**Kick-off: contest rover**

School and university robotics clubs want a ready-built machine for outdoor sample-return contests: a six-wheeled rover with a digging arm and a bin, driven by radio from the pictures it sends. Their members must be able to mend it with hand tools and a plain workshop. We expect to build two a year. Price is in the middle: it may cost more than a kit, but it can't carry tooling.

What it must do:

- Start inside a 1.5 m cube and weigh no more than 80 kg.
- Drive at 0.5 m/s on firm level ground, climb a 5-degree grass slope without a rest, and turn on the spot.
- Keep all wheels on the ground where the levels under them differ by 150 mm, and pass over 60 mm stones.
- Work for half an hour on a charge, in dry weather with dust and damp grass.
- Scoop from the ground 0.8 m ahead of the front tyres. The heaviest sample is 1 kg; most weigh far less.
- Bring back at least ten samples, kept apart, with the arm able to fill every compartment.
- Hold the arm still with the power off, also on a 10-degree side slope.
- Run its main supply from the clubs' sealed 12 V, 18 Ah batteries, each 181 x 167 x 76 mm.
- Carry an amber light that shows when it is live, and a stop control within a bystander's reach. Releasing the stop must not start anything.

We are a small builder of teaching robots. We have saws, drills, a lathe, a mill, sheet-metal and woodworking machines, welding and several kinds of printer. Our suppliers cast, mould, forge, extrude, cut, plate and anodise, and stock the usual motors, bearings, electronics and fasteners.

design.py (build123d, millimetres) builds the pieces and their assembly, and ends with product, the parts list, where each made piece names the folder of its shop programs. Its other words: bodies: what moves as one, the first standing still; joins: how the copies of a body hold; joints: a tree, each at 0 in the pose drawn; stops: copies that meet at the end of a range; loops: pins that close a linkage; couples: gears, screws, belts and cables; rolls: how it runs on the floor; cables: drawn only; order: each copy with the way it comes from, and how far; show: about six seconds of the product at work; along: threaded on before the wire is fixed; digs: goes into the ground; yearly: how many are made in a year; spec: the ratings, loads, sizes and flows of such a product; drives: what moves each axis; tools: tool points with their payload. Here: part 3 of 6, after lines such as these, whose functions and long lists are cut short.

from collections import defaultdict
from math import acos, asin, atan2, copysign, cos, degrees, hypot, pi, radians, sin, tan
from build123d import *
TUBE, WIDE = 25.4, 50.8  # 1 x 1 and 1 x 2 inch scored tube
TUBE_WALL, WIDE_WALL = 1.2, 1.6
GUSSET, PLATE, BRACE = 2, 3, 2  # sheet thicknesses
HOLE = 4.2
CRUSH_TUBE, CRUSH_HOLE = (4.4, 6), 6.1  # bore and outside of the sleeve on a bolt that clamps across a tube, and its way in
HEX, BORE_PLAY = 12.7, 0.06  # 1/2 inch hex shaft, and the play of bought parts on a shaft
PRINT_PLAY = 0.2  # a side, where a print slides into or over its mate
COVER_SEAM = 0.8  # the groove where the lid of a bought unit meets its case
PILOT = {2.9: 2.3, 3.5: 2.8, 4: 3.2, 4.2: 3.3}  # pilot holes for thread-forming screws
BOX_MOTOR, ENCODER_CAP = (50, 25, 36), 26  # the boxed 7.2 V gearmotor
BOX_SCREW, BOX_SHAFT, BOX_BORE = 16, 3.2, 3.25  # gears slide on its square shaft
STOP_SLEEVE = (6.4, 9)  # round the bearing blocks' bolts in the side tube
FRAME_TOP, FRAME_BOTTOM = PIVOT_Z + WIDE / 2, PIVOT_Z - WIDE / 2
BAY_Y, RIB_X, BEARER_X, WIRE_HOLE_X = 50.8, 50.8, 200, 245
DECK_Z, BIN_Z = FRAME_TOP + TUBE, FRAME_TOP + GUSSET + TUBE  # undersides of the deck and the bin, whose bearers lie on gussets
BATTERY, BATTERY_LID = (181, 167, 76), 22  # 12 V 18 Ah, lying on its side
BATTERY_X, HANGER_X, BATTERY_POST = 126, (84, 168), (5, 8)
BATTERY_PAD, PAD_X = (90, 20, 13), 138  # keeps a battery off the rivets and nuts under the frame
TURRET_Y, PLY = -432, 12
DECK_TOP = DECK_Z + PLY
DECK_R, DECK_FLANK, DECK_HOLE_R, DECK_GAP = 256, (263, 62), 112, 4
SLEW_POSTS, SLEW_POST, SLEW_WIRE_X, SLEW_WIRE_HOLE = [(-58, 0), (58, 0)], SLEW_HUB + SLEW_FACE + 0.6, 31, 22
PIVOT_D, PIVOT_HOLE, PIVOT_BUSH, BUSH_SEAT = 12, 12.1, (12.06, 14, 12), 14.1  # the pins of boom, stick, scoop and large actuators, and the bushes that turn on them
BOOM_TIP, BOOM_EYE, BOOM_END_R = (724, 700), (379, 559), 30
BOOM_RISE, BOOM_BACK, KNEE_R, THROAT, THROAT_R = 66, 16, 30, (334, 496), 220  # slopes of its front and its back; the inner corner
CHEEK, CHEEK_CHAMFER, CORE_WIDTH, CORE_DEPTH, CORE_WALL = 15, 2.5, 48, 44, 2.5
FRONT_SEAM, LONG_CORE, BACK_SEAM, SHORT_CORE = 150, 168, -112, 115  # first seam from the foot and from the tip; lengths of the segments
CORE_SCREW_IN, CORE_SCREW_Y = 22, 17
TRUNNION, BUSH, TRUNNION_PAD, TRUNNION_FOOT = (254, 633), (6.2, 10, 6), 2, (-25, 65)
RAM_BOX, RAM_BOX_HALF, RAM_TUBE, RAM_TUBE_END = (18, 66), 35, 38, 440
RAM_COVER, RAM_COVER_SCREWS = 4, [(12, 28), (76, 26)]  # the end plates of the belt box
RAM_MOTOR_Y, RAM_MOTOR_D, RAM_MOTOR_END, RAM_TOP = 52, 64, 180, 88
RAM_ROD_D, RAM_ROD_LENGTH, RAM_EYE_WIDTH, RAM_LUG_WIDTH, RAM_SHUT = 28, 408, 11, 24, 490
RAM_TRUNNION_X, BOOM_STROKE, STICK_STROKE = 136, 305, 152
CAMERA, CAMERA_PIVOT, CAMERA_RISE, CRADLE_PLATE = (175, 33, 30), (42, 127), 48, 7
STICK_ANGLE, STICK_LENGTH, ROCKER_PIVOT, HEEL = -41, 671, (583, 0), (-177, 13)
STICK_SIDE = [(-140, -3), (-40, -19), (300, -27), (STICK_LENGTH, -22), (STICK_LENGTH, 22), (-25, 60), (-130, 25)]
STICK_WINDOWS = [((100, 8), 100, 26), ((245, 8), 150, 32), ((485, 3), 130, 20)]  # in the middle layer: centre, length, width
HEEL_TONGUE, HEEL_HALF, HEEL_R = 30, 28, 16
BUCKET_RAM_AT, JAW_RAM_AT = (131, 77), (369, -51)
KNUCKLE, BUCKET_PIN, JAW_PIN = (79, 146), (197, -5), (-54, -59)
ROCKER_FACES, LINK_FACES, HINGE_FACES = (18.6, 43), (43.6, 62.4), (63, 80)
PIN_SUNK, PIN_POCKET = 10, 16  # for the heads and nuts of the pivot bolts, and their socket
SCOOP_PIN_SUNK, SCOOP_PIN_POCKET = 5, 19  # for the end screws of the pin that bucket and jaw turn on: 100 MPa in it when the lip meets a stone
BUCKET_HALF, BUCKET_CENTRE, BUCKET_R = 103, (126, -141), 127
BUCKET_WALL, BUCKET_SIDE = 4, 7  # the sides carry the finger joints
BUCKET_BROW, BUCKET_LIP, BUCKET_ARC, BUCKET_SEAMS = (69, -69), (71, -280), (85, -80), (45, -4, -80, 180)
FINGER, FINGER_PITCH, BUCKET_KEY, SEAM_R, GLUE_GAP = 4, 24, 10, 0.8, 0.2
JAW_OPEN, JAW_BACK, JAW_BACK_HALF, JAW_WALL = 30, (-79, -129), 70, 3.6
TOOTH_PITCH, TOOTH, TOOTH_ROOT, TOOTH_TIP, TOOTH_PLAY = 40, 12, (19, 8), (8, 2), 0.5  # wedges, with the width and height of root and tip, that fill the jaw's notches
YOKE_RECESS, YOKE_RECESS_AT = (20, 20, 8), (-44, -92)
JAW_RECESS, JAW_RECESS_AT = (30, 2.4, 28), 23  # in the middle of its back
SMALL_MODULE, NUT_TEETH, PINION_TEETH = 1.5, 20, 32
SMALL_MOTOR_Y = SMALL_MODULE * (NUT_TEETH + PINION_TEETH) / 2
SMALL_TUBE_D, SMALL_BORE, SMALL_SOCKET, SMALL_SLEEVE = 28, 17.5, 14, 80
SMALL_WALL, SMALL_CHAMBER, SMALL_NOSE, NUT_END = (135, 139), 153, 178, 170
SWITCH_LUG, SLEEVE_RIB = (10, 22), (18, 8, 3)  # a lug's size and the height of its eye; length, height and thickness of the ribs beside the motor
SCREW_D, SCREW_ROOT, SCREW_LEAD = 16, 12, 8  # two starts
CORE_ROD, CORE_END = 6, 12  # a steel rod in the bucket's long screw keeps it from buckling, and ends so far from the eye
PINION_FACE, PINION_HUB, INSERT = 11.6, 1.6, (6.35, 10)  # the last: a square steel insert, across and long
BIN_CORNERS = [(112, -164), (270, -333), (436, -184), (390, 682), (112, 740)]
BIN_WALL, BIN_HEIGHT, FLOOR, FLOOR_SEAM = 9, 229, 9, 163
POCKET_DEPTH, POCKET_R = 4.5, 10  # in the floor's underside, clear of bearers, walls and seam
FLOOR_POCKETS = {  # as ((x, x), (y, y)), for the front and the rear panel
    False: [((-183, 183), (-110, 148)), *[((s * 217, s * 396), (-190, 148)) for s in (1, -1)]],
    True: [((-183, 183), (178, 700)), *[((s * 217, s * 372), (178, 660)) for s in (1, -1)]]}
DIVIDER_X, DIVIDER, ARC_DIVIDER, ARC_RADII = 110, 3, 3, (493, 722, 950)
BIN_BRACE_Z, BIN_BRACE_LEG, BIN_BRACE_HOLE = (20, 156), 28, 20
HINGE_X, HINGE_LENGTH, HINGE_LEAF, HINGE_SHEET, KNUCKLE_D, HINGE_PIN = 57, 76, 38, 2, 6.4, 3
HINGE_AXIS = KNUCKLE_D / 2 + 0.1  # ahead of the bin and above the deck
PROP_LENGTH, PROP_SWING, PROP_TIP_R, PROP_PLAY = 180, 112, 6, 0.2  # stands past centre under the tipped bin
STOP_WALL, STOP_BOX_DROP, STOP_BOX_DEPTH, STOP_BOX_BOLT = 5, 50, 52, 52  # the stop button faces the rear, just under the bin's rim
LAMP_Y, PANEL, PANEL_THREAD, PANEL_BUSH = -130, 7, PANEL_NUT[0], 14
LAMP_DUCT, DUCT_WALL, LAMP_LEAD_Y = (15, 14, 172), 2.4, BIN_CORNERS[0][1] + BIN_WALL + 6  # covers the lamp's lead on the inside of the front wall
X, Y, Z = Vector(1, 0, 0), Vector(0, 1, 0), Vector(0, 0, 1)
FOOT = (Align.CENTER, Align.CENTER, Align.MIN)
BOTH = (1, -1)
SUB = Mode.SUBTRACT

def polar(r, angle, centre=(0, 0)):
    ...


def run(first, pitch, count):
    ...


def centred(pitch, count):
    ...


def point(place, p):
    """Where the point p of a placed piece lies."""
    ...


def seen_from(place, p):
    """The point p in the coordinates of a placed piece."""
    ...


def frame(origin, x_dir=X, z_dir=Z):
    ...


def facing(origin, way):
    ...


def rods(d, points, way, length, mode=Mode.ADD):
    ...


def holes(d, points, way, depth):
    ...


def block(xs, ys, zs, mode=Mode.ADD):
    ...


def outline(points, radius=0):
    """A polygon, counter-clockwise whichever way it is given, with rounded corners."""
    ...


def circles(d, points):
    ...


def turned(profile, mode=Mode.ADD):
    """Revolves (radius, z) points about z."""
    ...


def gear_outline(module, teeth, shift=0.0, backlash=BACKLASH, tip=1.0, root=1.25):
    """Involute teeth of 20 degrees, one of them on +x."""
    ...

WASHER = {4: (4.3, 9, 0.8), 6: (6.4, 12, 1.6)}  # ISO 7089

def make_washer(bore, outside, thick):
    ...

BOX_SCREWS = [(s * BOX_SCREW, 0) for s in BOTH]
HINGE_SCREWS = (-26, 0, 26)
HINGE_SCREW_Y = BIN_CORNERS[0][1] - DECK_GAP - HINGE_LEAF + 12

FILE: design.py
# ---------------------------------------------------------------- bin
BIN_OUTLINE = [Vector(p) for p in BIN_CORNERS] + [Vector(-x, y) for x, y in BIN_CORNERS[::-1]]  # wall k runs from corner k to the next
BIN_WALLS = ["Right throat wall", "Right nose wall", "Right side wall", "Right tail wall", "Rear wall", "Left tail wall", "Left side wall", "Left nose wall", "Left throat wall", "Front wall"]
LAMP_SCREWS, LAMP_SCREW_DROP = (-18, 18), 13
BIN_AXIS = Vector(0, BIN_CORNERS[0][1] - HINGE_AXIS, DECK_TOP + HINGE_AXIS)


def wall_span(k):
    return BIN_OUTLINE[(k + 1) % 10] - BIN_OUTLINE[k % 10]


def wall_frame(k):
    """x along the wall, y inward, z up from the floor."""
    return frame(BIN_OUTLINE[k % 10], wall_span(k))


def corner_turn(k):
    a, b = wall_span(k - 1), wall_span(k)
    return degrees(atan2(a.cross(b).Z, a.dot(b)))

def bin_tip():
    """How far the bin tips before the edge of its floor lands on the beams."""
    start, along = BIN_OUTLINE[0], wall_span(0)
    ahead, under = BIN_AXIS.Y - start.Y - along.Y * (BEARER_X + TUBE / 2 - start.X) / along.X, BIN_AXIS.Z - BIN_Z
    return round(degrees(asin((BIN_AXIS.Z - FRAME_TOP) / hypot(ahead, under)) - atan2(under, ahead)) - 0.05, 1)


def stop_box_place():
    """On the outside of its wall, seen from the bin's floor."""
    return wall_frame(STOP_WALL) * frame((wall_span(STOP_WALL).length / 2, 0, BIN_HEIGHT - STOP_BOX_DROP), X, -Y)


def wall_screws(k):
    """Along the wall: the screws that come up through the floor."""
    length = wall_span(k).length
    return [length / 2 + x for x in (centred(330, 3) if length > 500 else [0])]


def inner_face_at(k, x):
    """Where the inside of wall k crosses a line at x."""
    start, along = point(wall_frame(k), (0, BIN_WALL, 0)), wall_span(k).normalized()
    return start + along * ((x - start.X) / along.X)


def bin_braces():
    """(name, corner, [(way of a leg, the wall under it or None for a divider), ...]); from the first leg to the second is counter-clockwise."""
    out = []
    for k in (2, 3, 6, 7):
        corner = point(wall_frame(k), (BIN_WALL * tan(radians(corner_turn(k) / 2)), BIN_WALL, 0))
        out.append(("Nose brace" if k in (2, 7) else "Tail brace", corner, [(wall_span(k).normalized(), k), (-wall_span(k - 1).normalized(), k - 1)]))
    for s, rear, front in ((1, 3, 0), (-1, 5, 8)):
        x = s * (DIVIDER_X + DIVIDER / 2)
        out.append(("Rear divider brace", inner_face_at(rear, x), [(-Y, None), (-s * wall_span(rear).normalized(), rear)][::s]))
        out.append(("Front divider brace", inner_face_at(front, x), [(s * wall_span(front).normalized(), front), (Y, None)][::s]))
    return out


def bin_brace_screws():
    """(point on the wood, way out of the wood, wall) for each leg of each brace."""
    return [(corner + way * BIN_BRACE_HOLE + Z * z, Z.cross(way) * side, wall) for _, corner, legs in bin_braces() for (way, wall), side in zip(legs, BOTH) for z in BIN_BRACE_Z]


def make_bin_brace(name):
    """Bent to its corner; the first leg lies along x."""
    legs = next(legs for each, _, legs in bin_braces() if each == name)
    angle = legs[0][0].get_angle(legs[1][0])
    inner = polar(BRACE / sin(radians(angle / 2)), angle / 2)
    with BuildPart() as brace:
        with BuildSketch() as section:
            add(outline([(0, 0), (BIN_BRACE_LEG, 0), (BIN_BRACE_LEG, BRACE), inner, polar(BRACE, angle - 90, polar(BIN_BRACE_LEG, angle)), polar(BIN_BRACE_LEG, angle)]))
            fillet(section.vertices().sort_by_distance((*inner, 0))[0], BRACE)
            fillet(section.vertices().sort_by_distance((0, 0, 0))[0], 2 * BRACE)
        extrude(amount=6.5, both=True)
        holes(3.3, [(BIN_BRACE_HOLE, 0, 0)], Y, BRACE)
        holes(3.3, [(*polar(BIN_BRACE_HOLE, angle), 0)], polar(1, angle - 90), BRACE)
    return brace.part


def make_bin_wall(k):
    """Mitred at both ends."""
    length, start, end = wall_span(k).length, *[BIN_WALL * tan(radians(corner_turn(c) / 2)) for c in (k, k + 1)]
    with BuildPart() as wall:
        extrude(outline([(0, 0), (length, 0), (length - end, BIN_WALL), (start, BIN_WALL)]), BIN_HEIGHT)
        holes(2.1, [(x, BIN_WALL / 2, 0) for x in wall_screws(k)], Z, 18)
        for at, _, under in bin_brace_screws():
            if under == k:
                holes(2.2, [seen_from(wall_frame(k), at)], -Y, 7.5)
        if BIN_WALLS[k] == "Front wall":
            holes(2.2, [(length / 2 + x, 0, BIN_HEIGHT - LAMP_SCREW_DROP) for x in LAMP_SCREWS], Y, BIN_WALL)
        if k == STOP_WALL:
            holes(4.5, [(length / 2 + s * STOP_BOX_BOLT, 0, BIN_HEIGHT - STOP_BOX_DROP) for s in BOTH], Y, BIN_WALL)
    return wall.part


def floor_screws():
    return [point(wall_frame(k), (x, BIN_WALL / 2, 0)) for k in range(10) for x in wall_screws(k)]


def make_bin_floor(rear):
    """One of its two panels; the top lies on z = 0."""
    def on_panel(y):
        return (y > FLOOR_SEAM) == rear

    with BuildPart() as floor:
        with BuildSketch():
            add(outline([(p.X, p.Y) for p in BIN_OUTLINE]))
            split(bisect_by=Plane.XZ.offset(-FLOOR_SEAM), keep=Keep.BOTTOM if rear else Keep.TOP)
        extrude(amount=-FLOOR)
        for (x0, x1), (y0, y1) in FLOOR_POCKETS[rear]:
            extrude(Plane.XY.offset(-FLOOR) * outline([(x0, y0), (x1, y0), (x1, y1), (x0, y1)], POCKET_R), POCKET_DEPTH, dir=Z, mode=SUB)
        with Locations(*[facing(p - Z * FLOOR, -Z) for p in floor_screws() if on_panel(p.Y)]):
            CounterSinkHole(1.6, 3.1, FLOOR, 90)
        if not rear:
            holes(8, [(0, LAMP_LEAD_Y, 0)], -Z, FLOOR)  # for the lamp's lead
            holes(2.2, [(s * HINGE_X + x, BIN_CORNERS[0][1], -FLOOR / 2) for s in BOTH for x in HINGE_SCREWS[::2]], Y, 19)
    return floor.part


def crossing_y(radius, x):
    return TURRET_Y + (radius ** 2 - x ** 2) ** 0.5


def make_straight_divider():
    """x is the rover's y, y is up; slotted from above for the curved dividers."""
    x0, x1 = DIVIDER_X - DIVIDER / 2, DIVIDER_X + DIVIDER / 2
    front, rear = BIN_CORNERS[0][1] + BIN_WALL + 3.2, inner_face_at(3, x1).Y
    with BuildPart() as divider:
        with BuildSketch():
            add(outline([(front, 0), (rear, 0), (rear, BIN_HEIGHT), (front, BIN_HEIGHT)]))
            for radius in ARC_RADII:
                near, far = crossing_y(radius - ARC_DIVIDER / 2, x1) - PRINT_PLAY, crossing_y(radius + ARC_DIVIDER / 2, x0) + PRINT_PLAY
                add(outline([(near, BIN_HEIGHT / 2), (far, BIN_HEIGHT / 2), (far, BIN_HEIGHT), (near, BIN_HEIGHT)]), mode=SUB)
            circles(3.4, [(at.Y, at.Z) for at, _, wall in bin_brace_screws() if wall is None and at.X > 0])
        extrude(amount=DIVIDER / 2, both=True)
    return divider.part


def arc_half_angle(radius):
    """How far a curved divider reaches to each side before it meets a wall or a brace."""
    angle = 0
    while all(seen_from(wall_frame(k), (*polar(r, 89.9 - angle, (0, TURRET_Y)), 0)).Y > BIN_WALL + (2 * BRACE if radius == ARC_RADII[0] else 0)
              for k in (1, 2) for r in (radius - ARC_DIVIDER / 2, radius + ARC_DIVIDER / 2)):
        angle += 0.05
    return angle


def arc_slot(radius):
    """The angles from the middle between which a curved divider is slotted."""
    return [90 - degrees(acos((DIVIDER_X + s * (DIVIDER / 2 + PRINT_PLAY)) / (radius - s * ARC_DIVIDER / 2))) for s in (-1, 1)]


def make_curved_divider(radius):
    """Bent about the turret's axis; slotted from below."""
    def sweep(start, end, height, mode):
        revolve(Rot(0, 0, 90 + start) * (Plane.XZ * outline([(radius - ARC_DIVIDER / 2, 0), (radius + ARC_DIVIDER / 2, 0), (radius + ARC_DIVIDER / 2, height), (radius - ARC_DIVIDER / 2, height)])), Axis.Z, end - start, mode=mode)

    half, (near, far) = arc_half_angle(radius), arc_slot(radius)
    with BuildPart() as divider:
        sweep(-half, half, BIN_HEIGHT, Mode.ADD)
        sweep(near, far, BIN_HEIGHT / 2, SUB)
        sweep(-far, -near, BIN_HEIGHT / 2, SUB)
    return divider.part


def make_hinge_leaf(on_bin):
    """A half of a brass butt hinge: the deck's leaf has three knuckles and the pin, the leaf on the edge of the bin's floor two. The origin lies on the bin's front at the deck's height."""
    half, knuckle, clear = HINGE_LENGTH / 2, HINGE_LENGTH / 5 - 0.4, HINGE_AXIS + KNUCKLE_D / 2 + 0.4
    with BuildPart() as leaf:
        if on_bin:
            block((-half, half), (-HINGE_SHEET, 0), (-20, HINGE_AXIS - KNUCKLE_D / 2 - 0.4))
        else:
            with BuildSketch() as plan:
                add(outline([(-half, -clear), (half, -clear), (half, 1 - DECK_GAP - HINGE_LEAF), (-half, 1 - DECK_GAP - HINGE_LEAF)]))
                fillet(plan.vertices().group_by(Axis.Y)[0], 6)
            extrude(amount=HINGE_SHEET)
        for x in centred(HINGE_LENGTH / 5, 5)[on_bin::2]:
            rods(KNUCKLE_D, [(x - knuckle / 2, -HINGE_AXIS, HINGE_AXIS)], X, knuckle)
            block((x - knuckle / 2, x + knuckle / 2), *(((-HINGE_SHEET, 0), (-1, HINGE_AXIS)) if on_bin else ((-clear, -HINGE_AXIS), (0, HINGE_SHEET))))
        if on_bin:
            holes(HINGE_PIN + 0.1, [(-half, -HINGE_AXIS, HINGE_AXIS)], X, HINGE_LENGTH)
            with Locations(*[facing((x, -HINGE_SHEET, BIN_Z + FLOOR / 2 - DECK_TOP), -Y) for x in HINGE_SCREWS[::2]]):
                CounterSinkHole(1.6, 3.1, HINGE_SHEET, 90)
        else:
            rods(HINGE_PIN, [(1 - half, -HINGE_AXIS, HINGE_AXIS)], X, HINGE_LENGTH - 2)
            holes(3.3, [(x, HINGE_SCREW_Y - BIN_CORNERS[0][1], 0) for x in HINGE_SCREWS], Z, HINGE_SHEET)
    return leaf.part


def make_bin_prop():
    """Lies beside a bearer, along x. One flat of its heel rests on the rear gusset when it is folded, the other when it stands."""
    r, flat_at = TUBE / 2, -90 - PROP_SWING
    toe = polar(8, flat_at - 90, polar(r, flat_at))
    with BuildPart() as prop:
        with BuildSketch():
            with BuildLine():
                Polyline((0, -r), (r, -r), (PROP_LENGTH, -PROP_TIP_R))
                ThreePointArc((PROP_LENGTH, -PROP_TIP_R), (PROP_LENGTH + PROP_TIP_R, 0), (PROP_LENGTH, PROP_TIP_R))
                Polyline((PROP_LENGTH, PROP_TIP_R), toe, polar(r, flat_at))
                ThreePointArc(polar(r, flat_at), polar(r - 0.5, (flat_at - 90) / 2), (0, -r))
            make_face()
            circles(CRUSH_TUBE[1] + PROP_PLAY, [(0, 0)])
        extrude(amount=PLATE)
    return prop.part


def make_lamp_clip():
    """Straddles the bin's front wall, whose top outer edge is the origin."""
    reach = LAMP_Y - BIN_CORNERS[0][1]
    with BuildPart() as clip:
        with BuildSketch():
            add(outline([(-30, -4), (30, -4), (30, reach), (-30, reach)]))
            with Locations((0, reach)):
                Circle(25)
            circles(PANEL_THREAD + 0.4, [(0, reach)])
        extrude(amount=PANEL)
        block((-30, 30), (-4, 0), (-22, 0))
        block((-30, 30), (BIN_WALL + PRINT_PLAY, BIN_WALL + 4), (-22, 0))
        holes(3.3, [(x, 0, -LAMP_SCREW_DROP) for x in LAMP_SCREWS], -Y, 4)
    return clip.part


def make_lamp_duct():
    """A channel that keeps stones off the lamp's lead; its open side is glued on the wall, at y = 0."""
    width, depth, height = LAMP_DUCT
    with BuildPart() as duct:
        block((-width / 2, width / 2), (0, depth), (0, height))
        chamfer(duct.edges().filter_by(Axis.Z).group_by(Axis.Y)[-1], 1.5)
        block((DUCT_WALL - width / 2, width / 2 - DUCT_WALL), (0, depth - DUCT_WALL), (0, height), SUB)
    return duct.part


def make_lamp_base():
    with BuildPart() as base:
        turned([(0, -30), (9.5, -30), (9.5, -PANEL_BUSH), (PANEL_THREAD / 2, -PANEL_BUSH), (PANEL_THREAD / 2, 0), (21, 0), (21, 12), (0, 12)])
    return base.part


def make_lamp_lens():
    with BuildPart() as lens:
        turned([(0, 12), (20, 12), (20, 20), (18, 21), (17, 27), (14, 28), (12, 33), (8, 34), (6, 38), (0, 38)])
    return lens.part


# ---------------------------------------------------------------- arm: its pieces are drawn in the arm's plane (x, y), with z across the rover
def span(a, b):
    return hypot(b[0] - a[0], b[1] - a[1])


def heading(a, b):
    return degrees(atan2(b[1] - a[1], b[0] - a[0]))


def toward(a, b):
    return Pos(*a) * Rot(0, 0, heading(a, b))


def flat(place, p):
    at = point(place, (*p, 0))
    return (at.X, at.Y)


def mirrored(part, hand):
    with BuildPart() as twin:
        add(part)
        if hand < 0:
            mirror(about=Plane.XY, mode=Mode.REPLACE)
    return twin.part


def rebased(part, place):
    """The part with its origin and axes moved to that place."""
    with BuildPart() as moved:
        add(place.inverse() * part)
    return moved.part


def tangent(centre, radius, outside, side):
    """Where a line from a point outside touches a circle."""
    return polar(radius, heading(centre, outside) + side * degrees(acos(radius / span(centre, outside))), centre)


BOOM_FRONT, BOOM_TOP = Rot(0, 0, BOOM_RISE), Pos(*BOOM_TIP) * Rot(0, 0, BOOM_BACK)  # along the two outer edges, through the pivots
KNEE_X = (seen_from(BOOM_TOP, point(BOOM_FRONT, (0, BOOM_END_R, 0))).Y - BOOM_END_R) / -sin(radians(BOOM_RISE - BOOM_BACK))
KNEE = flat(BOOM_FRONT, (KNEE_X, BOOM_END_R))
CORE_UNDER = BOOM_END_R - CORE_DEPTH
LONG_CORES = [BOOM_FRONT * Pos(x, 0, 0) for x in run(FRONT_SEAM, LONG_CORE, 2)]
SHORT_CORES = [BOOM_TOP * Pos(x, 0, 0) for x in run(BACK_SEAM - SHORT_CORE, -SHORT_CORE, 2)]
KNEE_FROM, KNEE_TO = FRONT_SEAM + 2 * LONG_CORE, BACK_SEAM - 2 * SHORT_CORE
FOOT_SCREWS, TIP_SCREWS = [(FRONT_SEAM - CORE_SCREW_IN, CORE_SCREW_Y)], [(BACK_SEAM + 12, CORE_SCREW_Y - 2), (-66, -3)]
KNEE_SCREWS = [flat(BOOM_FRONT, (KNEE_FROM + CORE_SCREW_IN, CORE_SCREW_Y)), flat(BOOM_TOP, (KNEE_TO - CORE_SCREW_IN, CORE_SCREW_Y))]
WIRE_WAY, WIRE_WAY_Y, KNEE_WIRE_X = (10, 38), -1, KNEE_X - 48  # the window in each end wall
TRUNNION_BASE = Pos(*flat(BOOM_TOP, (seen_from(BOOM_TOP, (*TRUNNION, 0)).X, BOOM_END_R))) * Rot(0, 0, BOOM_BACK)
TRUNNION_FACE = RAM_TUBE / 2 + TRUNNION_PAD
TRUNNION_SCREWS = [(x, 0, CORE_WIDTH / 2 + 7.5) for x in (-18, 2, 38, 58)]


def core_screws(length):
    return [(x, CORE_SCREW_Y) for x in (CORE_SCREW_IN, length - CORE_SCREW_IN)]


def cheek_screws():
    return [*[flat(BOOM_FRONT, p) for p in FOOT_SCREWS], *[flat(place, p) for place in LONG_CORES for p in core_screws(LONG_CORE)], *KNEE_SCREWS,
            *[flat(place, p) for place in SHORT_CORES for p in core_screws(SHORT_CORE)], *[flat(BOOM_TOP, p) for p in TIP_SCREWS]]


def cheek_outline():
    foot, tip = (0, 0), BOOM_TIP
    a, b, c, d = flat(BOOM_FRONT, (0, BOOM_END_R)), flat(BOOM_TOP, (0, BOOM_END_R)), tangent(tip, BOOM_END_R, THROAT, 1), tangent(foot, BOOM_END_R, THROAT, -1)
    with BuildSketch() as side:
        with BuildLine():
            FilletPolyline(a, KNEE, b, radius=KNEE_R)
            ThreePointArc(b, flat(BOOM_TOP, (BOOM_END_R, 0)), c)
            FilletPolyline(c, THROAT, d, radius=THROAT_R)
            ThreePointArc(d, flat(BOOM_FRONT, (-BOOM_END_R, 0)), a)
        make_face()
    return side.sketch


def make_boom_cheek(hand):
    """The core's screws go in through the left cheek and end blind in the right."""
    with BuildPart() as cheek:
        extrude(Plane.XY.offset(CORE_WIDTH / 2) * cheek_outline(), CHEEK, dir=Z)
        chamfer(cheek.faces().sort_by(Axis.Z)[-1].edges(), CHEEK_CHAMFER)
        holes(PIVOT_HOLE, [(*p, CORE_WIDTH / 2) for p in (BOOM_TIP, BOOM_EYE)], Z, CHEEK)
        holes(BUSH_SEAT, [(0, 0, CORE_WIDTH / 2)], Z, CHEEK)
        if hand > 0:
            holes(2.8, [(*p, CORE_WIDTH / 2) for p in cheek_screws()], Z, 12.5)
        else:
            with Locations(*[(*p, CORE_WIDTH / 2 + CHEEK) for p in cheek_screws()]):
                CounterSinkHole(2.1, 4.1, CHEEK, 90)
        with Locations(TRUNNION_BASE):
            holes(3, TRUNNION_SCREWS, -Y, 34)
    return mirrored(cheek.part, hand)


def hollow_core(side, screws, windows):
    """A segment of the boom's core: walls round its outline, a boss for each screw, and windows for the cables."""
    with BuildSketch() as section:
        add(side)
        offset(side, -CORE_WALL, kind=Kind.INTERSECTION, mode=SUB)
        for at in screws:
            with Locations(at):
                Circle(5)
                Rectangle(2 * CORE_WALL, 16, align=(Align.CENTER, Align.MIN))
        add(side, mode=Mode.INTERSECT)
        circles(4.3, screws)
    extrude(section.sketch, CORE_WIDTH / 2, both=True)
    for place, length in windows:
        with Locations(place):
            Box(length, *WIRE_WAY, mode=SUB)


def band(x0, x1):
    return [(x0, CORE_UNDER), (x1, CORE_UNDER), (x1, BOOM_END_R), (x0, BOOM_END_R)]


def make_straight_core(length):
    with BuildPart() as core:
        hollow_core(outline(band(0, length)), [Pos(*p) for p in core_screws(length)], [(Pos(length / 2, WIRE_WAY_Y, 0), length)])
    return core.part


def make_foot_core():
    with BuildSketch() as side:
        Circle(BOOM_END_R)
        add(outline(band(0, FRONT_SEAM)))
    with BuildPart() as core:
        hollow_core(side.sketch, [Pos(*p) for p in FOOT_SCREWS], [(Pos(FRONT_SEAM, WIRE_WAY_Y, 0), 10), (Pos(85, CORE_UNDER, 0), 60)])
        rods(2 * BOOM_END_R - 4, [(0, 0, -CORE_WIDTH / 2)], Z, CORE_WIDTH)
        holes(PIVOT_D + 0.6, [(0, 0, -CORE_WIDTH / 2)], Z, CORE_WIDTH)
        holes(11, [(*polar(17, a), -CORE_WIDTH / 2) for a in run(0, 60, 6)], Z, CORE_WIDTH)
    return core.part


def make_knee_core():
    inner = flat(BOOM_FRONT, (KNEE_X - CORE_DEPTH * tan(radians((BOOM_RISE - BOOM_BACK) / 2)), CORE_UNDER))
    with BuildSketch() as side:
        add(outline([flat(BOOM_FRONT, (KNEE_FROM, BOOM_END_R)), flat(BOOM_FRONT, (KNEE_FROM, CORE_UNDER)), inner, flat(BOOM_TOP, (KNEE_TO, CORE_UNDER)), flat(BOOM_TOP, (KNEE_TO, BOOM_END_R)), KNEE]))
        fillet(side.vertices().sort_by_distance((*KNEE, 0))[0], KNEE_R)
        fillet(side.vertices().sort_by_distance((*KNEE, 0))[-4:], CORE_WALL + 0.5)
    with BuildPart() as core:
        hollow_core(side.sketch, [Pos(*p) * Rot(0, 0, a) for p, a in zip(KNEE_SCREWS, (BOOM_RISE, BOOM_BACK))],
                    [(BOOM_FRONT * Pos(KNEE_FROM, WIRE_WAY_Y, 0), 10), (BOOM_TOP * Pos(KNEE_TO, WIRE_WAY_Y, 0), 10), (BOOM_FRONT * Pos(KNEE_WIRE_X, BOOM_END_R, 0), 36)])
    return core.part


def make_tip_core():
    """Its back falls away to clear the stick's heel."""
    with BuildSketch() as side:
        with BuildLine():
            Polyline((BACK_SEAM, BOOM_END_R), (BACK_SEAM, CORE_UNDER), (-52, CORE_UNDER), (-52, 0))
            ThreePointArc((-52, 0), (-78, 22), (BACK_SEAM, BOOM_END_R))
        make_face()
    with BuildPart() as core:
        hollow_core(side.sketch, [Pos(*p) for p in TIP_SCREWS], [(Pos(BACK_SEAM, WIRE_WAY_Y, 0), 10), (Pos(-90, CORE_UNDER, 0), 32)])
    return core.part


def make_trunnion_bracket(hand):
    """Stands on a cheek's edge and takes one trunnion of the stick's actuator."""
    height, z0, wall = seen_from(TRUNNION_BASE, (*TRUNNION, 0)).Y, TRUNNION_FACE + 0.3, BUSH[2] - 0.6
    x0, x1 = TRUNNION_FOOT
    with BuildPart() as bracket:
        block(TRUNNION_FOOT, (0, 6), (z0, CORE_WIDTH / 2 + CHEEK))
        with BuildSketch(Plane.XY.offset(z0)):
            add(outline([(x0, 0), (x1, 0), (x1, 6), tangent((0, height), 13, (x1, 6), 1), tangent((0, height), 13, (x0, 6), -1), (x0, 6)]))
            with Locations((0, height)):
                Circle(13)
        extrude(amount=wall)
        extrude(Plane.YZ.offset(12) * outline([(6, z0), (6, CORE_WIDTH / 2 + CHEEK), (height - 8, z0 + wall), (height - 8, z0)]), 5)
        holes(BUSH[1] + 0.3, [(0, height, z0)], Z, wall)
        holes(4.5, TRUNNION_SCREWS, Y, 6)
    return mirrored(bracket.part, hand)


CLAMP_SCREWS = [(x, RAM_TOP, 0) for x in (26, 58)]
RAM_POT_AT = (RAM_BOX[0], 30, 0)


def make_ram_case(trunnions):
    """A bought lead-screw actuator: belt box, square tube and limit switches; x runs toward the rod, the motor lies at +y."""
    half = RAM_TUBE / 2
    box = outline([(-24, -24), (10, -RAM_BOX_HALF), (RAM_TOP - 10, -RAM_BOX_HALF), (RAM_TOP, -25), (RAM_TOP, 25), (RAM_TOP - 10, RAM_BOX_HALF), (10, RAM_BOX_HALF), (-24, 24)], 3)
    with BuildPart() as case:
        extrude(Plane.YZ.offset(RAM_BOX[0]) * box, RAM_BOX[1] - RAM_BOX[0])
        with BuildSketch(Plane.YZ.offset(RAM_BOX[0] + RAM_COVER), Plane.YZ.offset(RAM_BOX[1] - RAM_COVER)):
            add(box)
            offset(box, -COVER_SEAM, mode=SUB)
        extrude(amount=COVER_SEAM, mode=SUB)
        rods(6, [(RAM_BOX[0], y, s * z) for y, z in RAM_COVER_SCREWS for s in BOTH], -X, 1.5)
        block((RAM_BOX[1], RAM_TUBE_END - 26), (-half, half), (-half, half))
        block((RAM_TUBE_END - 26, RAM_TUBE_END), (-half - 0.5, half + 0.5), (-half - 0.5, half + 0.5))
        block((0, RAM_BOX[0]), (-12, 12), (-RAM_LUG_WIDTH / 2, RAM_LUG_WIDTH / 2))
        rods(24, [(0, 0, -RAM_LUG_WIDTH / 2)], Z, RAM_LUG_WIDTH)
        for x in (92, RAM_TUBE_END - 50):
            block((x, x + 20), (-half - 5, -half), (-7, 7))
        for s in BOTH:
            rods(7, [(84, y, s * half) for y in (-10, 10)], s * Z, 2)
            if trunnions:
                rods(16, [(RAM_TRUNNION_X, 0, s * half)], s * Z, TRUNNION_PAD)
                holes(6, [(RAM_TRUNNION_X, 0, s * TRUNNION_FACE)], -s * Z, 6.8)
        holes(PIVOT_D + BORE_PLAY, [(0, 0, -RAM_LUG_WIDTH / 2)], Z, RAM_LUG_WIDTH)
        holes(RAM_ROD_D + 0.1, [(RAM_SHUT - RAM_ROD_LENGTH - 1, 0, 0)], X, RAM_TUBE_END)
        holes(4, CLAMP_SCREWS, -Y, 9)
    return case.part


def make_ram_motor():
    with BuildPart() as motor:
        with Locations(facing((RAM_BOX[1], RAM_MOTOR_Y, 0), X)):
            add(Solid.revolve(Plane.XZ * outline([(0, 0), (RAM_MOTOR_D / 2, 0), (RAM_MOTOR_D / 2, 4), (RAM_MOTOR_D / 2 - 0.6, 4), (RAM_MOTOR_D / 2 - 0.6, RAM_MOTOR_END - RAM_BOX[1] - 5), (RAM_MOTOR_D / 2, RAM_MOTOR_END - RAM_BOX[1] - 5),
                                                  (RAM_MOTOR_D / 2, RAM_MOTOR_END - RAM_BOX[1]), (9, RAM_MOTOR_END - RAM_BOX[1]), (8, RAM_MOTOR_END - RAM_BOX[1] + 4), (0, RAM_MOTOR_END - RAM_BOX[1] + 4)]).face(), 360, Axis.Z))
    return motor.part


def make_ram_potentiometer():
    with BuildPart() as pot:
        rods(18, [RAM_POT_AT], -X, 17)
        chamfer(pot.edges().sort_by(Axis.X)[0], 1)
    return pot.part


def make_ram_rod():
    """The inner tube with its rod end, whose eye is the origin."""
    with BuildPart() as rod:
        rods(RAM_ROD_D, [(-RAM_ROD_LENGTH, 0, 0)], X, RAM_ROD_LENGTH - 42)
        rods(RAM_ROD_D + 2, [(-46, 0, 0)], X, 6)
        rods(10, [(-42, 0, 0)], X, 34)
        rods(24, [(0, 0, -RAM_EYE_WIDTH / 2)], Z, RAM_EYE_WIDTH)
        holes(PIVOT_D + BORE_PLAY, [(0, 0, -RAM_EYE_WIDTH / 2)], Z, RAM_EYE_WIDTH)
    return rod.part


CLAMP_LUG, CRADLE_HALF = 10, 28  # half their widths


def make_camera_clamp():
    """A saddle on the actuator's belt box, with the lug on which the camera tilts."""
    x0, x1 = RAM_BOX
    with BuildPart() as clamp:
        extrude(Plane.YZ.offset(x0) * outline([(RAM_TOP - 16, -RAM_BOX_HALF - 4), (RAM_TOP - 4, -RAM_BOX_HALF - 4), (RAM_TOP + 6, -29), (RAM_TOP + 6, 29), (RAM_TOP - 4, RAM_BOX_HALF + 4), (RAM_TOP - 16, RAM_BOX_HALF + 4),
                                               (RAM_TOP - 16, RAM_BOX_HALF + 0.3), (RAM_TOP - 9.8, RAM_BOX_HALF + 0.3), (RAM_TOP, 25.5), (RAM_TOP, -25.5), (RAM_TOP - 9.8, -RAM_BOX_HALF - 0.3), (RAM_TOP - 16, -RAM_BOX_HALF - 0.3)]), x1 - x0)
        block((CAMERA_PIVOT[0] - 9, CAMERA_PIVOT[0] + 9), (RAM_TOP, CAMERA_PIVOT[1]), (-CLAMP_LUG, CLAMP_LUG))
        rods(19, [(*CAMERA_PIVOT, -CLAMP_LUG)], Z, 2 * CLAMP_LUG)
        holes(6.3, [(*CAMERA_PIVOT, -CLAMP_LUG)], Z, 2 * CLAMP_LUG)
        holes(4.4, CLAMP_SCREWS, Y, 6)
    return clamp.part


def make_camera_cradle():
    """From its pivot; y is up. Two cheeks are bolted tight on the clamp's lug."""
    with BuildPart() as cradle:
        block((-CAMERA[1] / 2, CAMERA[1] / 2), (CAMERA_RISE - CRADLE_PLATE, CAMERA_RISE), (-36, 36))
        for s in BOTH:
            with BuildSketch(Plane.XY.offset(s * CLAMP_LUG)):
                Circle(18)
                add(outline([(-16, 0), (16, 0), (13, CAMERA_RISE), (-13, CAMERA_RISE)]))
            extrude(amount=s * 12)
            rods(24, [(0, 0, s * CLAMP_LUG)], s * Z, CRADLE_HALF - CLAMP_LUG)
        block((CAMERA[1] / 2, CAMERA[1] / 2 + 3), (CAMERA_RISE - CRADLE_PLATE, CAMERA_RISE + 6), (-36, 36))  # the plate's lip, which keeps the camera square
        holes(6.3, [(0, 0, -CRADLE_HALF)], Z, 2 * CRADLE_HALF)
        holes(6.5, [(0, CAMERA_RISE, 0)], -Y, CRADLE_PLATE)
    return cradle.part


def make_camera():
    """Stereo camera, 120 baseline: it stands on y = 0 and looks along -x."""
    length, depth, height = CAMERA
    with BuildPart() as camera:
        with BuildSketch(Plane.YZ.offset(1.5 - depth / 2)):
            with Locations((height / 2, 0)):
                RectangleRounded(height, length, 12)
        extrude(amount=depth - 1.5)
        holes(6, [(0, 0, 0)], Y, 8)
    return camera.part


def make_camera_glass():
    length, depth, height = CAMERA
    with BuildPart() as glass:
        with BuildSketch(Plane.YZ.offset(-depth / 2)):
            with Locations((height / 2, 0)):
                RectangleRounded(height - 1, length - 1, 11.5)
        extrude(amount=1.5)
        holes(14, [(-depth / 2, height / 2, s * 60) for s in BOTH], X, 0.8)
    return glass.part


# ---------------------------------------------------------------- stick
def ram_seat(top):
    """The foot of a small actuator's bracket on the stick's upper or lower edge; y points away from the stick."""
    a, b, at = (STICK_SIDE[5], STICK_SIDE[4], BUCKET_RAM_AT) if top else (STICK_SIDE[3], STICK_SIDE[2], JAW_RAM_AT)
    edge = toward(a, b)
    return edge * Pos(seen_from(edge, (*at, 0)).X, 0, 0)


SEAT_HALF, SEAT_BASE, SEAT_SCREWS = 19.5, 5, [(s * 24, 0, 0) for s in BOTH]


def heel_outline():
    with BuildSketch() as side:
        with Locations(HEEL):
            Circle(HEEL_R)
        add(outline([(HEEL[0], HEEL[1] - HEEL_R), STICK_SIDE[0], (STICK_SIDE[6][0] + HEEL_R, HEEL[1] + HEEL_R), (HEEL[0], HEEL[1] + HEEL_R)]))
    return side.sketch


def stick_side():
    with BuildSketch() as side:
        add(outline(STICK_SIDE))
        with Locations((STICK_LENGTH, 0)):
            Circle(22)
        add(heel_outline())
        for corner, radius in ((5, 150), (1, 150), (6, 40), (0, 40)):
            fillet(side.vertices().sort_by_distance((*STICK_SIDE[corner], 0))[0], radius)
    return side.sketch


def make_stick_layer(middle):
    """The outer layers run on round the actuator's pin, and fork its rod end; the middle one stops short for the heel's tongue."""
    with BuildPart() as layer:
        with BuildSketch():
            add(stick_side())
            circles(6.5, [ROCKER_PIVOT])
            if middle:
                circles(PIVOT_D + 0.6, [(STICK_LENGTH, 0)])
                for centre, length, width in STICK_WINDOWS:
                    with Locations(centre):
                        SlotOverall(length, width, mode=SUB)
                split(bisect_by=Plane.YZ.offset(HEEL_TONGUE))
            else:
                circles(BUSH_SEAT, [(0, 0), (STICK_LENGTH, 0)])
                circles(PIVOT_HOLE, [HEEL])
        extrude(amount=PLY / 2, both=True)
        if middle:
            for top in (True, False):
                with Locations(ram_seat(top)):
                    holes(2.4, SEAT_SCREWS, -Y, 21)
    return layer.part


def make_heel():
    """A tongue glued between the stick's outer layers; it stops short of the rod end."""
    with BuildPart() as heel:
        with BuildSketch():
            add(stick_side())
            split(bisect_by=Plane.YZ.offset(HEEL_TONGUE), keep=Keep.BOTTOM)
            split(bisect_by=Plane.YZ.offset(HEEL[0] + HEEL_R + 1))
            circles(PIVOT_D + 0.6, [(0, 0)])
        extrude(amount=PLY / 2, both=True)
    return heel.part


def make_heel_cheek():
    """Glued on the outside of each tine of the stick's fork."""
    with BuildPart() as cheek:
        with BuildSketch():
            add(heel_outline())
            split(bisect_by=Plane.YZ.offset(STICK_SIDE[0][0]), keep=Keep.BOTTOM)
            circles(PIVOT_D + 0.3, [HEEL])
        extrude(amount=HEEL_HALF - 1.5 * PLY)
    return cheek.part


def make_ram_seat(top):
    height = seen_from(ram_seat(top), (*(BUCKET_RAM_AT if top else JAW_RAM_AT), 0)).Y
    with BuildPart() as seat:
        block((-31, 31), (0, SEAT_BASE), (-1.5 * PLY, 1.5 * PLY))
        for s in BOTH:
            with BuildSketch(Plane.XY.offset(s * (SMALL_TUBE_D / 2 + 0.3))):
                add(outline([(-22, 0), (22, 0), tangent((0, height), 9, (22, 0), 1), tangent((0, height), 9, (-22, 0), -1)]))
                with Locations((0, height)):
                    Circle(9)
            extrude(amount=s * (SEAT_HALF - SMALL_TUBE_D / 2 - 0.3))
        holes(HOLE, [(0, height, -SEAT_HALF)], Z, 2 * SEAT_HALF)
        holes(3.8, SEAT_SCREWS, Y, SEAT_BASE)
    return seat.part


# ---------------------------------------------------------------- small actuators; x runs along the screw, the motor lies at +y
COVER_SCREWS = [(17, s * 25) for s in BOTH]  # as (y, z)


def gear_case(wall):
    """The outline round the two gears."""
    radii = [SMALL_MODULE * (teeth / 2 + 1) + 0.8 + wall for teeth in (NUT_TEETH, PINION_TEETH)]
    lean = degrees(acos((radii[0] - radii[1]) / SMALL_MOTOR_Y))
    with BuildSketch() as case:
        for radius, y in zip(radii, (0, SMALL_MOTOR_Y)):
            with Locations((y, 0)):
                Circle(radius)
        add(outline([polar(radii[0], lean), polar(radii[0], -lean), polar(radii[1], -lean, (SMALL_MOTOR_Y, 0)), polar(radii[1], lean, (SMALL_MOTOR_Y, 0))]))
        if wall:
            with Locations(*COVER_SCREWS):
                Circle(4.5)
    return case.sketch


def switch_lug(x):
    """An eye for a limit switch."""
    size, height = SWITCH_LUG
    block((x - size / 2, x + size / 2), (0, height), (-size / 2, size / 2))
    rods(size, [(x, height, -size / 2)], Z, size)
    holes(4, [(x, height, -size / 2)], Z, size)


def switch_ring(x):
    """A collar with the lug of a limit switch."""
    rods(SMALL_TUBE_D + 5, [(x, 0, 0)], X, SMALL_SOCKET)
    switch_lug(x + SMALL_SOCKET / 2)


def make_small_housing():
    (x0, x1), (long, wide, _) = SMALL_WALL, BOX_MOTOR
    with BuildPart() as housing:
        rods(SMALL_TUBE_D, [(0, 0, 0)], X, x0)
        switch_ring(0)
        with BuildSketch(Plane.YZ.offset(SMALL_SLEEVE)):
            with Locations((SMALL_MOTOR_Y - 2, 0)):
                RectangleRounded(long + 9, wide + 5, 7)
        extrude(amount=x0 - SMALL_SLEEVE)
        rib = [(x0 - SLEEVE_RIB[0], wide / 2 + 2), (x0, wide / 2 + 2 + SLEEVE_RIB[1])]
        for y in centred(10, 3):
            extrude(Plane.XZ.offset(-SMALL_MOTOR_Y - y) * outline(rib + [(x, -z) for x, z in rib[::-1]]), SLEEVE_RIB[2] / 2, both=True)
        extrude(Plane.YZ.offset(x0) * gear_case(2.2), SMALL_CHAMBER - x0, dir=X)
        extrude(Plane.YZ.offset(x1) * gear_case(0), SMALL_CHAMBER - x1, dir=X, mode=SUB)
        with BuildSketch(Plane.YZ.offset(SMALL_SLEEVE - 30)):
            with Locations((SMALL_MOTOR_Y, 0)):
                RectangleRounded(long + 2 * PRINT_PLAY, wide + 2 * PRINT_PLAY, 6)
        extrude(amount=x0 - SMALL_SLEEVE + 30, mode=SUB)
        holes(SMALL_BORE, [(0, 0, 0)], X, x1)
        holes(23.3, [(0, 0, 0)], X, SMALL_SOCKET)
        holes(22.4, [(x0, 0, 0)], X, x1 - x0)
        holes(8, [(x0, SMALL_MOTOR_Y, 0)], X, x1 - x0)
        holes(3.3, [(x0, SMALL_MOTOR_Y + y, 0) for y, _ in BOX_SCREWS], X, x1 - x0)
        holes(PILOT[2.9], [(SMALL_CHAMBER, *p) for p in COVER_SCREWS], -X, 11)
    return housing.part

def make_small_cover():
    with BuildPart() as cover:
        extrude(Plane.YZ.offset(SMALL_CHAMBER) * gear_case(2.2), 4, dir=X)
        rods(SMALL_TUBE_D + 2, [(SMALL_CHAMBER, 0, 0)], X, SMALL_NOSE - SMALL_CHAMBER)
        with BuildSketch(Plane.YZ.offset(SMALL_CHAMBER)):
            with Locations((SMALL_MOTOR_Y, 0)):
                RectangleRounded(44, 24, 6)
        extrude(amount=12)
        with Locations(facing((SMALL_CHAMBER, 0, 0), X)):
            add(Solid.revolve(Plane.XZ * outline([(0, 0), (11.2, 0), (11.2, NUT_END + 0.4 - SMALL_CHAMBER), (0, NUT_END + 11.6 - SMALL_CHAMBER)]).face(), 360, Axis.Z), mode=SUB)
        holes(SMALL_BORE, [(SMALL_CHAMBER, 0, 0)], X, SMALL_NOSE)
        holes(3.2, [(SMALL_CHAMBER, *p) for p in COVER_SCREWS], X, 4)
    return cover.part


def make_small_tube(length):
    """From the trunnion; its spigot is glued into the housing."""
    with BuildPart() as part:
        rods(SMALL_TUBE_D, [(-16, 0, 0)], X, length + 16)
        chamfer(part.edges().sort_by(Axis.X)[0], 3)
        rods(23, [(length, 0, 0)], X, SMALL_SOCKET - 0.4)
        switch_lug(16)
        holes(SMALL_BORE, [(12, 0, 0)], X, length + SMALL_SOCKET)
        holes(4.3, [(0, 0, -SMALL_TUBE_D / 2)], Z, SMALL_TUBE_D)
    return part.part


def lead_thread(x0, turns, play=0.0):
    """A round two-start thread along x, from x0 for whole leads; its crests lie on y at x0."""
    with BuildSketch() as section:
        Ellipse(SCREW_D / 2 + play, SCREW_ROOT / 2 + play)
    half_turn = Solid.extrude_linear_with_rotation(section.face(), (0, 0, 0), (0, 0, SCREW_LEAD / 2), 180)
    flank = [f for f in half_turn.faces() if f.geom_type != GeomType.PLANE]
    faces = [Pos(0, 0, k * SCREW_LEAD / 2) * Rot(0, 0, 180 * k) * f for k in range(2 * turns) for f in flank]
    return Plane.YZ.offset(x0) * Solid(Shell([*faces, section.face(), Pos(0, 0, turns * SCREW_LEAD) * section.face()])).fix()


THREAD_START = SMALL_WALL[0] - 1


def make_lead_nut():
    """A gear with two journals and two thrust collars round the thread."""
    gear = (SMALL_WALL[1] + 2, SMALL_CHAMBER - 2)
    with BuildPart() as nut:
        rods(22, [(SMALL_WALL[0] + 0.4, 0, 0)], X, NUT_END - SMALL_WALL[0] - 0.4)
        rods(25.6, [(SMALL_WALL[1] + PRINT_PLAY, 0, 0)], X, SMALL_CHAMBER - SMALL_WALL[1] - 2 * PRINT_PLAY)
        extrude(Plane.YZ.offset(gear[0]) * gear_outline(SMALL_MODULE, NUT_TEETH), gear[1] - gear[0], dir=X)
        add(lead_thread(THREAD_START, 5, 0.3), mode=SUB)
    return nut.part


def screw_start(reach, stroke):
    return THREAD_START - SCREW_LEAD * (stroke[1] // SCREW_LEAD + 1) - reach


def make_lead_screw(reach, stroke, eye_half, cored):
    """With its eye, which is the origin and lies so far ahead of the housing's rear end. The neck meets the cover just past the stroke's inner end, where the encoder is zeroed."""
    neck = round(reach + stroke[0] - SMALL_NOSE) - 1
    start = screw_start(reach, stroke)
    turns = round((6 - neck - start) / SCREW_LEAD + 0.5)
    with BuildPart() as screw:
        rods(SCREW_D + 4, [(-neck, 0, 0)], X, neck)
        rods(22, [(0, 0, -eye_half)], Z, 2 * eye_half)
        add(lead_thread(start, turns))
        holes(6.3, [(0, 0, -eye_half)], Z, 2 * eye_half)
        if cored:
            holes(CORE_ROD + 0.3, [(start, 0, 0)], X, -start - CORE_END)
            holes(4, [(0, 0, 0)], -X, CORE_END)  # lets the powder and the spare glue out
    return screw.part


def make_small_pinion():
    """Its hub stands on z = 0, and keeps it off the heads of the motor's screws."""
    with BuildPart() as pinion:
        Cylinder(8, PINION_HUB, align=FOOT)
        extrude(Plane.XY.offset(PINION_HUB) * gear_outline(SMALL_MODULE, PINION_TEETH).rotate(Axis.Z, 180 / PINION_TEETH), PINION_FACE)
        Box(INSERT[0] + PRINT_PLAY, INSERT[0] + PRINT_PLAY, INSERT[1], align=FOOT, mode=SUB)
        holes(5, [(0, 0, 0)], Z, INSERT[1] + 0.6)
    return pinion.part


def make_shaft_insert():
    with BuildPart() as insert:
        Box(INSERT[0], INSERT[0], INSERT[1], align=FOOT)
        Box(BOX_BORE, BOX_BORE, INSERT[1], align=FOOT, mode=SUB)
    return insert.part


def make_motor_encoder():
    """The encoder cap on a boxed motor's back; its plug also carries the motor's pair."""
    with BuildPart() as cap:
        with BuildSketch(Plane.XY.offset(BOX_MOTOR[2])):
            RectangleRounded(*BOX_MOTOR[:2], 6)
        extrude(amount=ENCODER_CAP)
        fillet(cap.faces().sort_by(Axis.Z)[-1].edges(), 3)
        holes(5, [(x, 0, BOX_MOTOR[2] + ENCODER_CAP) for x in (-16, 16)], -Z, 2)
    return cap.part


# ---------------------------------------------------------------- scoop, from the bucket's pivot
ROCKER_PIN = polar(ROCKER_PIVOT[0] - STICK_LENGTH, STICK_ANGLE)
ROCKER_SHAPE = (span(ROCKER_PIN, KNUCKLE), 32, 26, ROCKER_FACES, (55, 14))  # length, bow, half width, faces, crossbar
LINK_SHAPE = (span(KNUCKLE, BUCKET_PIN), 30, 25, LINK_FACES, (140, 24))


def make_curved_link(shape, hand):
    """A side of the bucket's rocker or link. The right one carries the crossbar, which is glued into the left."""
    length, bow, half, (z0, z1), bar = shape
    with BuildPart() as link:
        with BuildSketch(Plane.XY.offset(z0)):
            SlotArc(Edge.make_three_point_arc((0, 0), (length / 2, bow), (length, 0)), 2 * half)
        extrude(amount=z1 - z0, dir=Z)
        chamfer(link.faces().filter_by(Plane.XY).edges(), 2)
        holes(6.3, [(x, 0, z0) for x in (0, length)], Z, z1 - z0)
        holes(PIN_POCKET, [(0, 0, z1)], -Z, PIN_SUNK)
        if hand > 0:
            rods(18, [(*bar, z0)], -Z, 2 * z0)
            rods(13, [(*bar, -z0)], -Z, 10)
        else:
            holes(13.3, [(*bar, z0)], Z, 10.4)
    return mirrored(link.part, hand)


BUCKET_CROWN = polar(BUCKET_R, BUCKET_ARC[0], BUCKET_CENTRE)
BUCKET_ROOF = toward(BUCKET_BROW, BUCKET_CROWN)  # along the flat that the hinges stand on
BUCKET_CHIN = toward(polar(BUCKET_R, BUCKET_ARC[1], BUCKET_CENTRE), BUCKET_LIP)
CHIN_LENGTH = span(polar(BUCKET_R, BUCKET_ARC[1], BUCKET_CENTRE), BUCKET_LIP)
HINGE_BOLTS = [(x, 0, 89) for x in (18, 45, 72)]
HINGE_FLANGE = 7
HINGE_POCKET, HINGE_POCKET_WIDTH = [(6, -1), (80, -1), (75, 28), (29, 82), (6, 56)], 22  # lightens the block beside the ears
BUCKET_SEGMENTS = ["Bucket roof", "Bucket back", "Bucket belly", "Bucket lip"]


def bucket_side(inset=0):
    """The bucket's side; with an inset, its room, which runs out through the mouth and cuts the roof's edge square."""
    lip = flat(BUCKET_CHIN, (CHIN_LENGTH + 10 * bool(inset), -inset))
    brow = [flat(BUCKET_ROOF, p) for p in ([(-10, 1), (0.5, 1), (0.5, -inset)] if inset else [(0, 0)])]
    centre = seen_from(BUCKET_ROOF, (*BUCKET_CENTRE, 0))
    crown = flat(BUCKET_ROOF, (centre.X + ((BUCKET_R - inset) ** 2 - (centre.Y + inset) ** 2) ** 0.5, -inset))
    arc = [crown, *[polar(BUCKET_R - inset, a, BUCKET_CENTRE) for a in (0, BUCKET_ARC[1])]]
    with BuildSketch() as side:
        with BuildLine():
            Polyline(arc[2], lip, *brow, arc[0])
            ThreePointArc(*arc)
        make_face()
        fillet(side.vertices().sort_by_distance((*lip, 0))[0], 1.5)
    return side.sketch


def seam(angle):
    """A finger joint from the bucket's middle outward."""
    steps = [(0, 0)]
    if angle != 180:
        for r in run(28, FINGER_PITCH, 4):
            steps += [(r, -FINGER * (r > 28)), (r, FINGER), (r + FINGER_PITCH / 2, FINGER), (r + FINGER_PITCH / 2, -FINGER)]
        steps += [(steps[-1][0] + 6, -FINGER), (steps[-1][0] + 6, 0)]
    return [flat(Pos(*BUCKET_CENTRE) * Rot(0, 0, angle), p) for p in steps + [(260, 0)]]


def tooth_places():
    return [BUCKET_CHIN * Pos(CHIN_LENGTH, 0, z) for z in centred(TOOTH_PITCH, 5)]


def bucket_tooth():
    """From the lip's edge; x runs on along the chin, and the bucket's room lies at -y."""
    (root, high), (tip, low), land, tail = TOOTH_ROOT, TOOTH_TIP, 3, -20
    plan = [(tail, root / 2), (land, root / 2), (TOOTH, tip / 2)]
    with BuildPart() as tooth:
        extrude(outline([(tail, 0), (TOOTH, 0), (TOOTH, -low), (land, -high), (-land, -high), (tail, -BUCKET_WALL / 2)]), root / 2, both=True)
        fillet(tooth.edges().filter_by(Axis.Z).group_by(Axis.X)[-1], SEAM_R)
        extrude(Plane.XZ * outline(plan + [(x, -z) for x, z in plan[::-1]]), high, mode=Mode.INTERSECT)
    return tooth.part


def make_bucket_segment(k):
    before, after = BUCKET_SEAMS[k - 1], BUCKET_SEAMS[k]
    between = [polar(300, before - (before - after) % 360 * f, BUCKET_CENTRE) for f in (0.33, 0.67)]
    with BuildPart() as segment:
        with BuildSketch():
            add(outline(seam(before) + between + seam(after)[:0:-1]))
            with Locations(BUCKET_CENTRE):
                Circle(BUCKET_KEY, mode=SUB if k else Mode.ADD)  # the roof takes the middle, where the seams would run to a point
            offset(amount=-GLUE_GAP / 2, kind=Kind.INTERSECTION)
            add(bucket_side(), mode=Mode.INTERSECT)
            offset(amount=-SEAM_R)
            offset(amount=SEAM_R)
        extrude(amount=BUCKET_HALF, both=True)
        extrude(bucket_side(BUCKET_WALL), BUCKET_HALF - BUCKET_SIDE, both=True, mode=SUB)
        if k == 3:
            with Locations(*tooth_places()):
                add(bucket_tooth())
        if k == 0:
            with Locations(BUCKET_ROOF):
                holes(4.4, [(x, 0, s * z) for x, _, z in HINGE_BOLTS for s in BOTH], -Y, BUCKET_WALL)
    return segment.part


def make_bucket_hinge(hand):
    """Bolted on the bucket's roof, along which its x runs; one ear takes the stick and one the link."""
    (z0, z1), roof = HINGE_FACES, span(BUCKET_BROW, BUCKET_CROWN)
    valley = (113, 6)
    with BuildPart() as hinge:
        with BuildSketch(Plane.XY.offset(z0)):
            add(outline([tangent((0, 0), 30, BUCKET_BROW, -1), BUCKET_BROW, BUCKET_CROWN, tangent(BUCKET_PIN, 25, BUCKET_CROWN, 1), tangent(BUCKET_PIN, 25, valley, -1), valley, tangent((0, 0), 30, valley, 1)]))
            Circle(30)
            with Locations(BUCKET_PIN):
                Circle(25)
            with Locations(BUCKET_CENTRE):
                Circle(BUCKET_R + 0.3, mode=SUB)
            add(outline([BUCKET_BROW, BUCKET_CROWN, valley, (40, -25)]))
        extrude(amount=z1 - z0)
        extrude(Plane.XY.offset(36) * outline([BUCKET_BROW, BUCKET_CROWN, valley, (30, 22), (35, 0), (30, -22)]), z0 - 36)
        with Locations(BUCKET_ROOF):
            block((0, roof), (0, HINGE_FLANGE), (z1, BUCKET_HALF - 3))
            holes(4.4, HINGE_BOLTS, Y, HINGE_FLANGE)
        extrude(BUCKET_ROOF * Pos(0, 0, z0) * outline(HINGE_POCKET), -HINGE_POCKET_WIDTH, mode=SUB)
        for at, bore, pocket, sunk in (((0, 0), PIVOT_D + PRINT_PLAY, SCOOP_PIN_POCKET, SCOOP_PIN_SUNK), (BUCKET_PIN, 6.3, PIN_POCKET, PIN_SUNK)):
            holes(bore, [(*at, z0)], Z, z1 - z0)
            holes(pocket, [(*at, z1)], -Z, sunk)
    return mirrored(rebased(hinge.part, BUCKET_ROOF), hand)


JAW_BROW, JAW_LIP = [flat(Rot(0, 0, -JAW_OPEN), p) for p in (BUCKET_BROW, BUCKET_LIP)]
JAW_ROOF = toward(JAW_BACK, JAW_BROW)
JAW_BOLTS = [(x, 0, s * 26) for x in (22, 72) for s in BOTH]
JAW_PLATE = 6


def make_jaw_yoke():
    """The jaw's upper part: two arms on a plate, which lies on y = 0."""
    roof, (z0, z1) = span(JAW_BACK, JAW_BROW), LINK_FACES
    with BuildPart() as yoke:
        with Locations(JAW_ROOF):
            block((0, roof - 14), (0, JAW_PLATE), (-z1, z1))
        for s in BOTH:
            with BuildSketch(Plane.XY.offset(s * z0)):
                with BuildLine():
                    ThreePointArc(polar(27, 125), (-70, -47), JAW_BACK)
                    Line(JAW_BACK, flat(JAW_ROOF, (roof - 14, 0)))
                    ThreePointArc(flat(JAW_ROOF, (roof - 14, 0)), (-6, -58), polar(27, -70))
                    ThreePointArc(polar(27, -70), polar(27, 30), polar(27, 125))
                make_face()
            extrude(amount=z1 - z0, dir=s * Z)
            holes(PIN_POCKET, [(*JAW_PIN, s * z1)], -s * Z, PIN_SUNK)
            with Locations(Pos(*YOKE_RECESS_AT, s * z1) * Rot(0, 0, heading(JAW_BACK, JAW_BROW))):
                Box(*YOKE_RECESS[:2], 2 * YOKE_RECESS[2], mode=SUB)
        holes(PIVOT_D + 0.3, [(0, 0, -z1)], Z, 2 * z1)
        holes(6.3, [(*JAW_PIN, -z1)], Z, 2 * z1)
        with Locations(JAW_ROOF):
            holes(4.4, JAW_BOLTS, Y, JAW_PLATE)
    return rebased(yoke.part, JAW_ROOF)


def jaw_wedge(inset):
    """The jaw's shell tapers from the mouth to its back; with an inset, its room."""
    with BuildPart() as wedge:
        extrude(outline([JAW_BACK, JAW_LIP, JAW_BROW]) if not inset else outline([flat(JAW_ROOF, (-50, -inset)), (JAW_BACK[0] - 50, -400), (150, -400), flat(JAW_ROOF, (200, -inset))]), BUCKET_HALF - 1, both=True)
        if inset:
            back = toward(JAW_BACK, JAW_LIP) * Pos(0, inset, 0)
            split(bisect_by=Plane(back.position, z_dir=point(back, (0, 1, 0)) - back.position))
        for s in BOTH:
            a, b, c = Vector(*JAW_BACK, s * JAW_BACK_HALF), Vector(*JAW_LIP, s * BUCKET_HALF), Vector(*JAW_BROW, s * BUCKET_HALF)
            split(bisect_by=Plane(a, z_dir=-s * (b - a).cross(c - a)).offset(inset))
    return wedge.part


def make_jaw_shell():
    """Shut, it covers the bucket's mouth, and the bucket's teeth fill its notches."""
    with BuildPart() as shell:
        add(jaw_wedge(0))
        add(jaw_wedge(JAW_WALL), mode=SUB)
        with Locations(toward(JAW_LIP, JAW_BACK)):
            block((-5, 2), (-10, 5), (-BUCKET_HALF, BUCKET_HALF), SUB)
        with Locations(*[Rot(0, 0, -JAW_OPEN) * place for place in tooth_places()]):
            Box(2 * TOOTH, 2 * (TOOTH_ROOT[1] + TOOTH_PLAY), TOOTH_ROOT[0] + 2 * TOOTH_PLAY, mode=SUB)
        with Locations(toward(JAW_BACK, JAW_LIP) * Pos(JAW_RECESS_AT, 0)):
            Box(*JAW_RECESS, mode=SUB)
        with Locations(JAW_ROOF):
            holes(4.4, JAW_BOLTS, -Y, JAW_WALL)
    return rebased(shell.part, JAW_ROOF)


# ---------------------------------------------------------------- where each copy goes, and in what order
PLACES, BODIES = defaultdict(list), defaultdict(list, frame=[])
JOINS, JOINTS, COUPLES, LOOPS, STOPS, DRIVES, TYRES = [], [], [], [], [], [], []
FRAMES = {}  # where the cables find the units that they reach
SLEEVES = {  # sawn from round tube: bore, outside, length
    "Short crush tube": (*CRUSH_TUBE, TUBE - TUBE_WALL), "Frame crush tube": (*CRUSH_TUBE, TUBE - WIDE_WALL), "Long crush tube": (*CRUSH_TUBE, WIDE - WIDE_WALL),
    "Planet sleeve": (*CRUSH_TUBE, SLEW_POST), "Stop pin sleeve": (*STOP_SLEEVE, TUBE), "Pack post": (*BATTERY_POST, BATTERY[2]),
    "Battery post": (*BATTERY_POST, BATTERY[2] + BATTERY_PAD[2]), "Block spacer": (*BATTERY_POST, TUBE),
    "Prop sleeve": (*CRUSH_TUBE, TUBE - TUBE_WALL + WASHER[6][2] + PLATE + PROP_PLAY)}


def make_sleeve(name):
    return make_washer(*SLEEVES[name])


def xyz(v):
    return [round(c, 4) for c in Vector(v)]
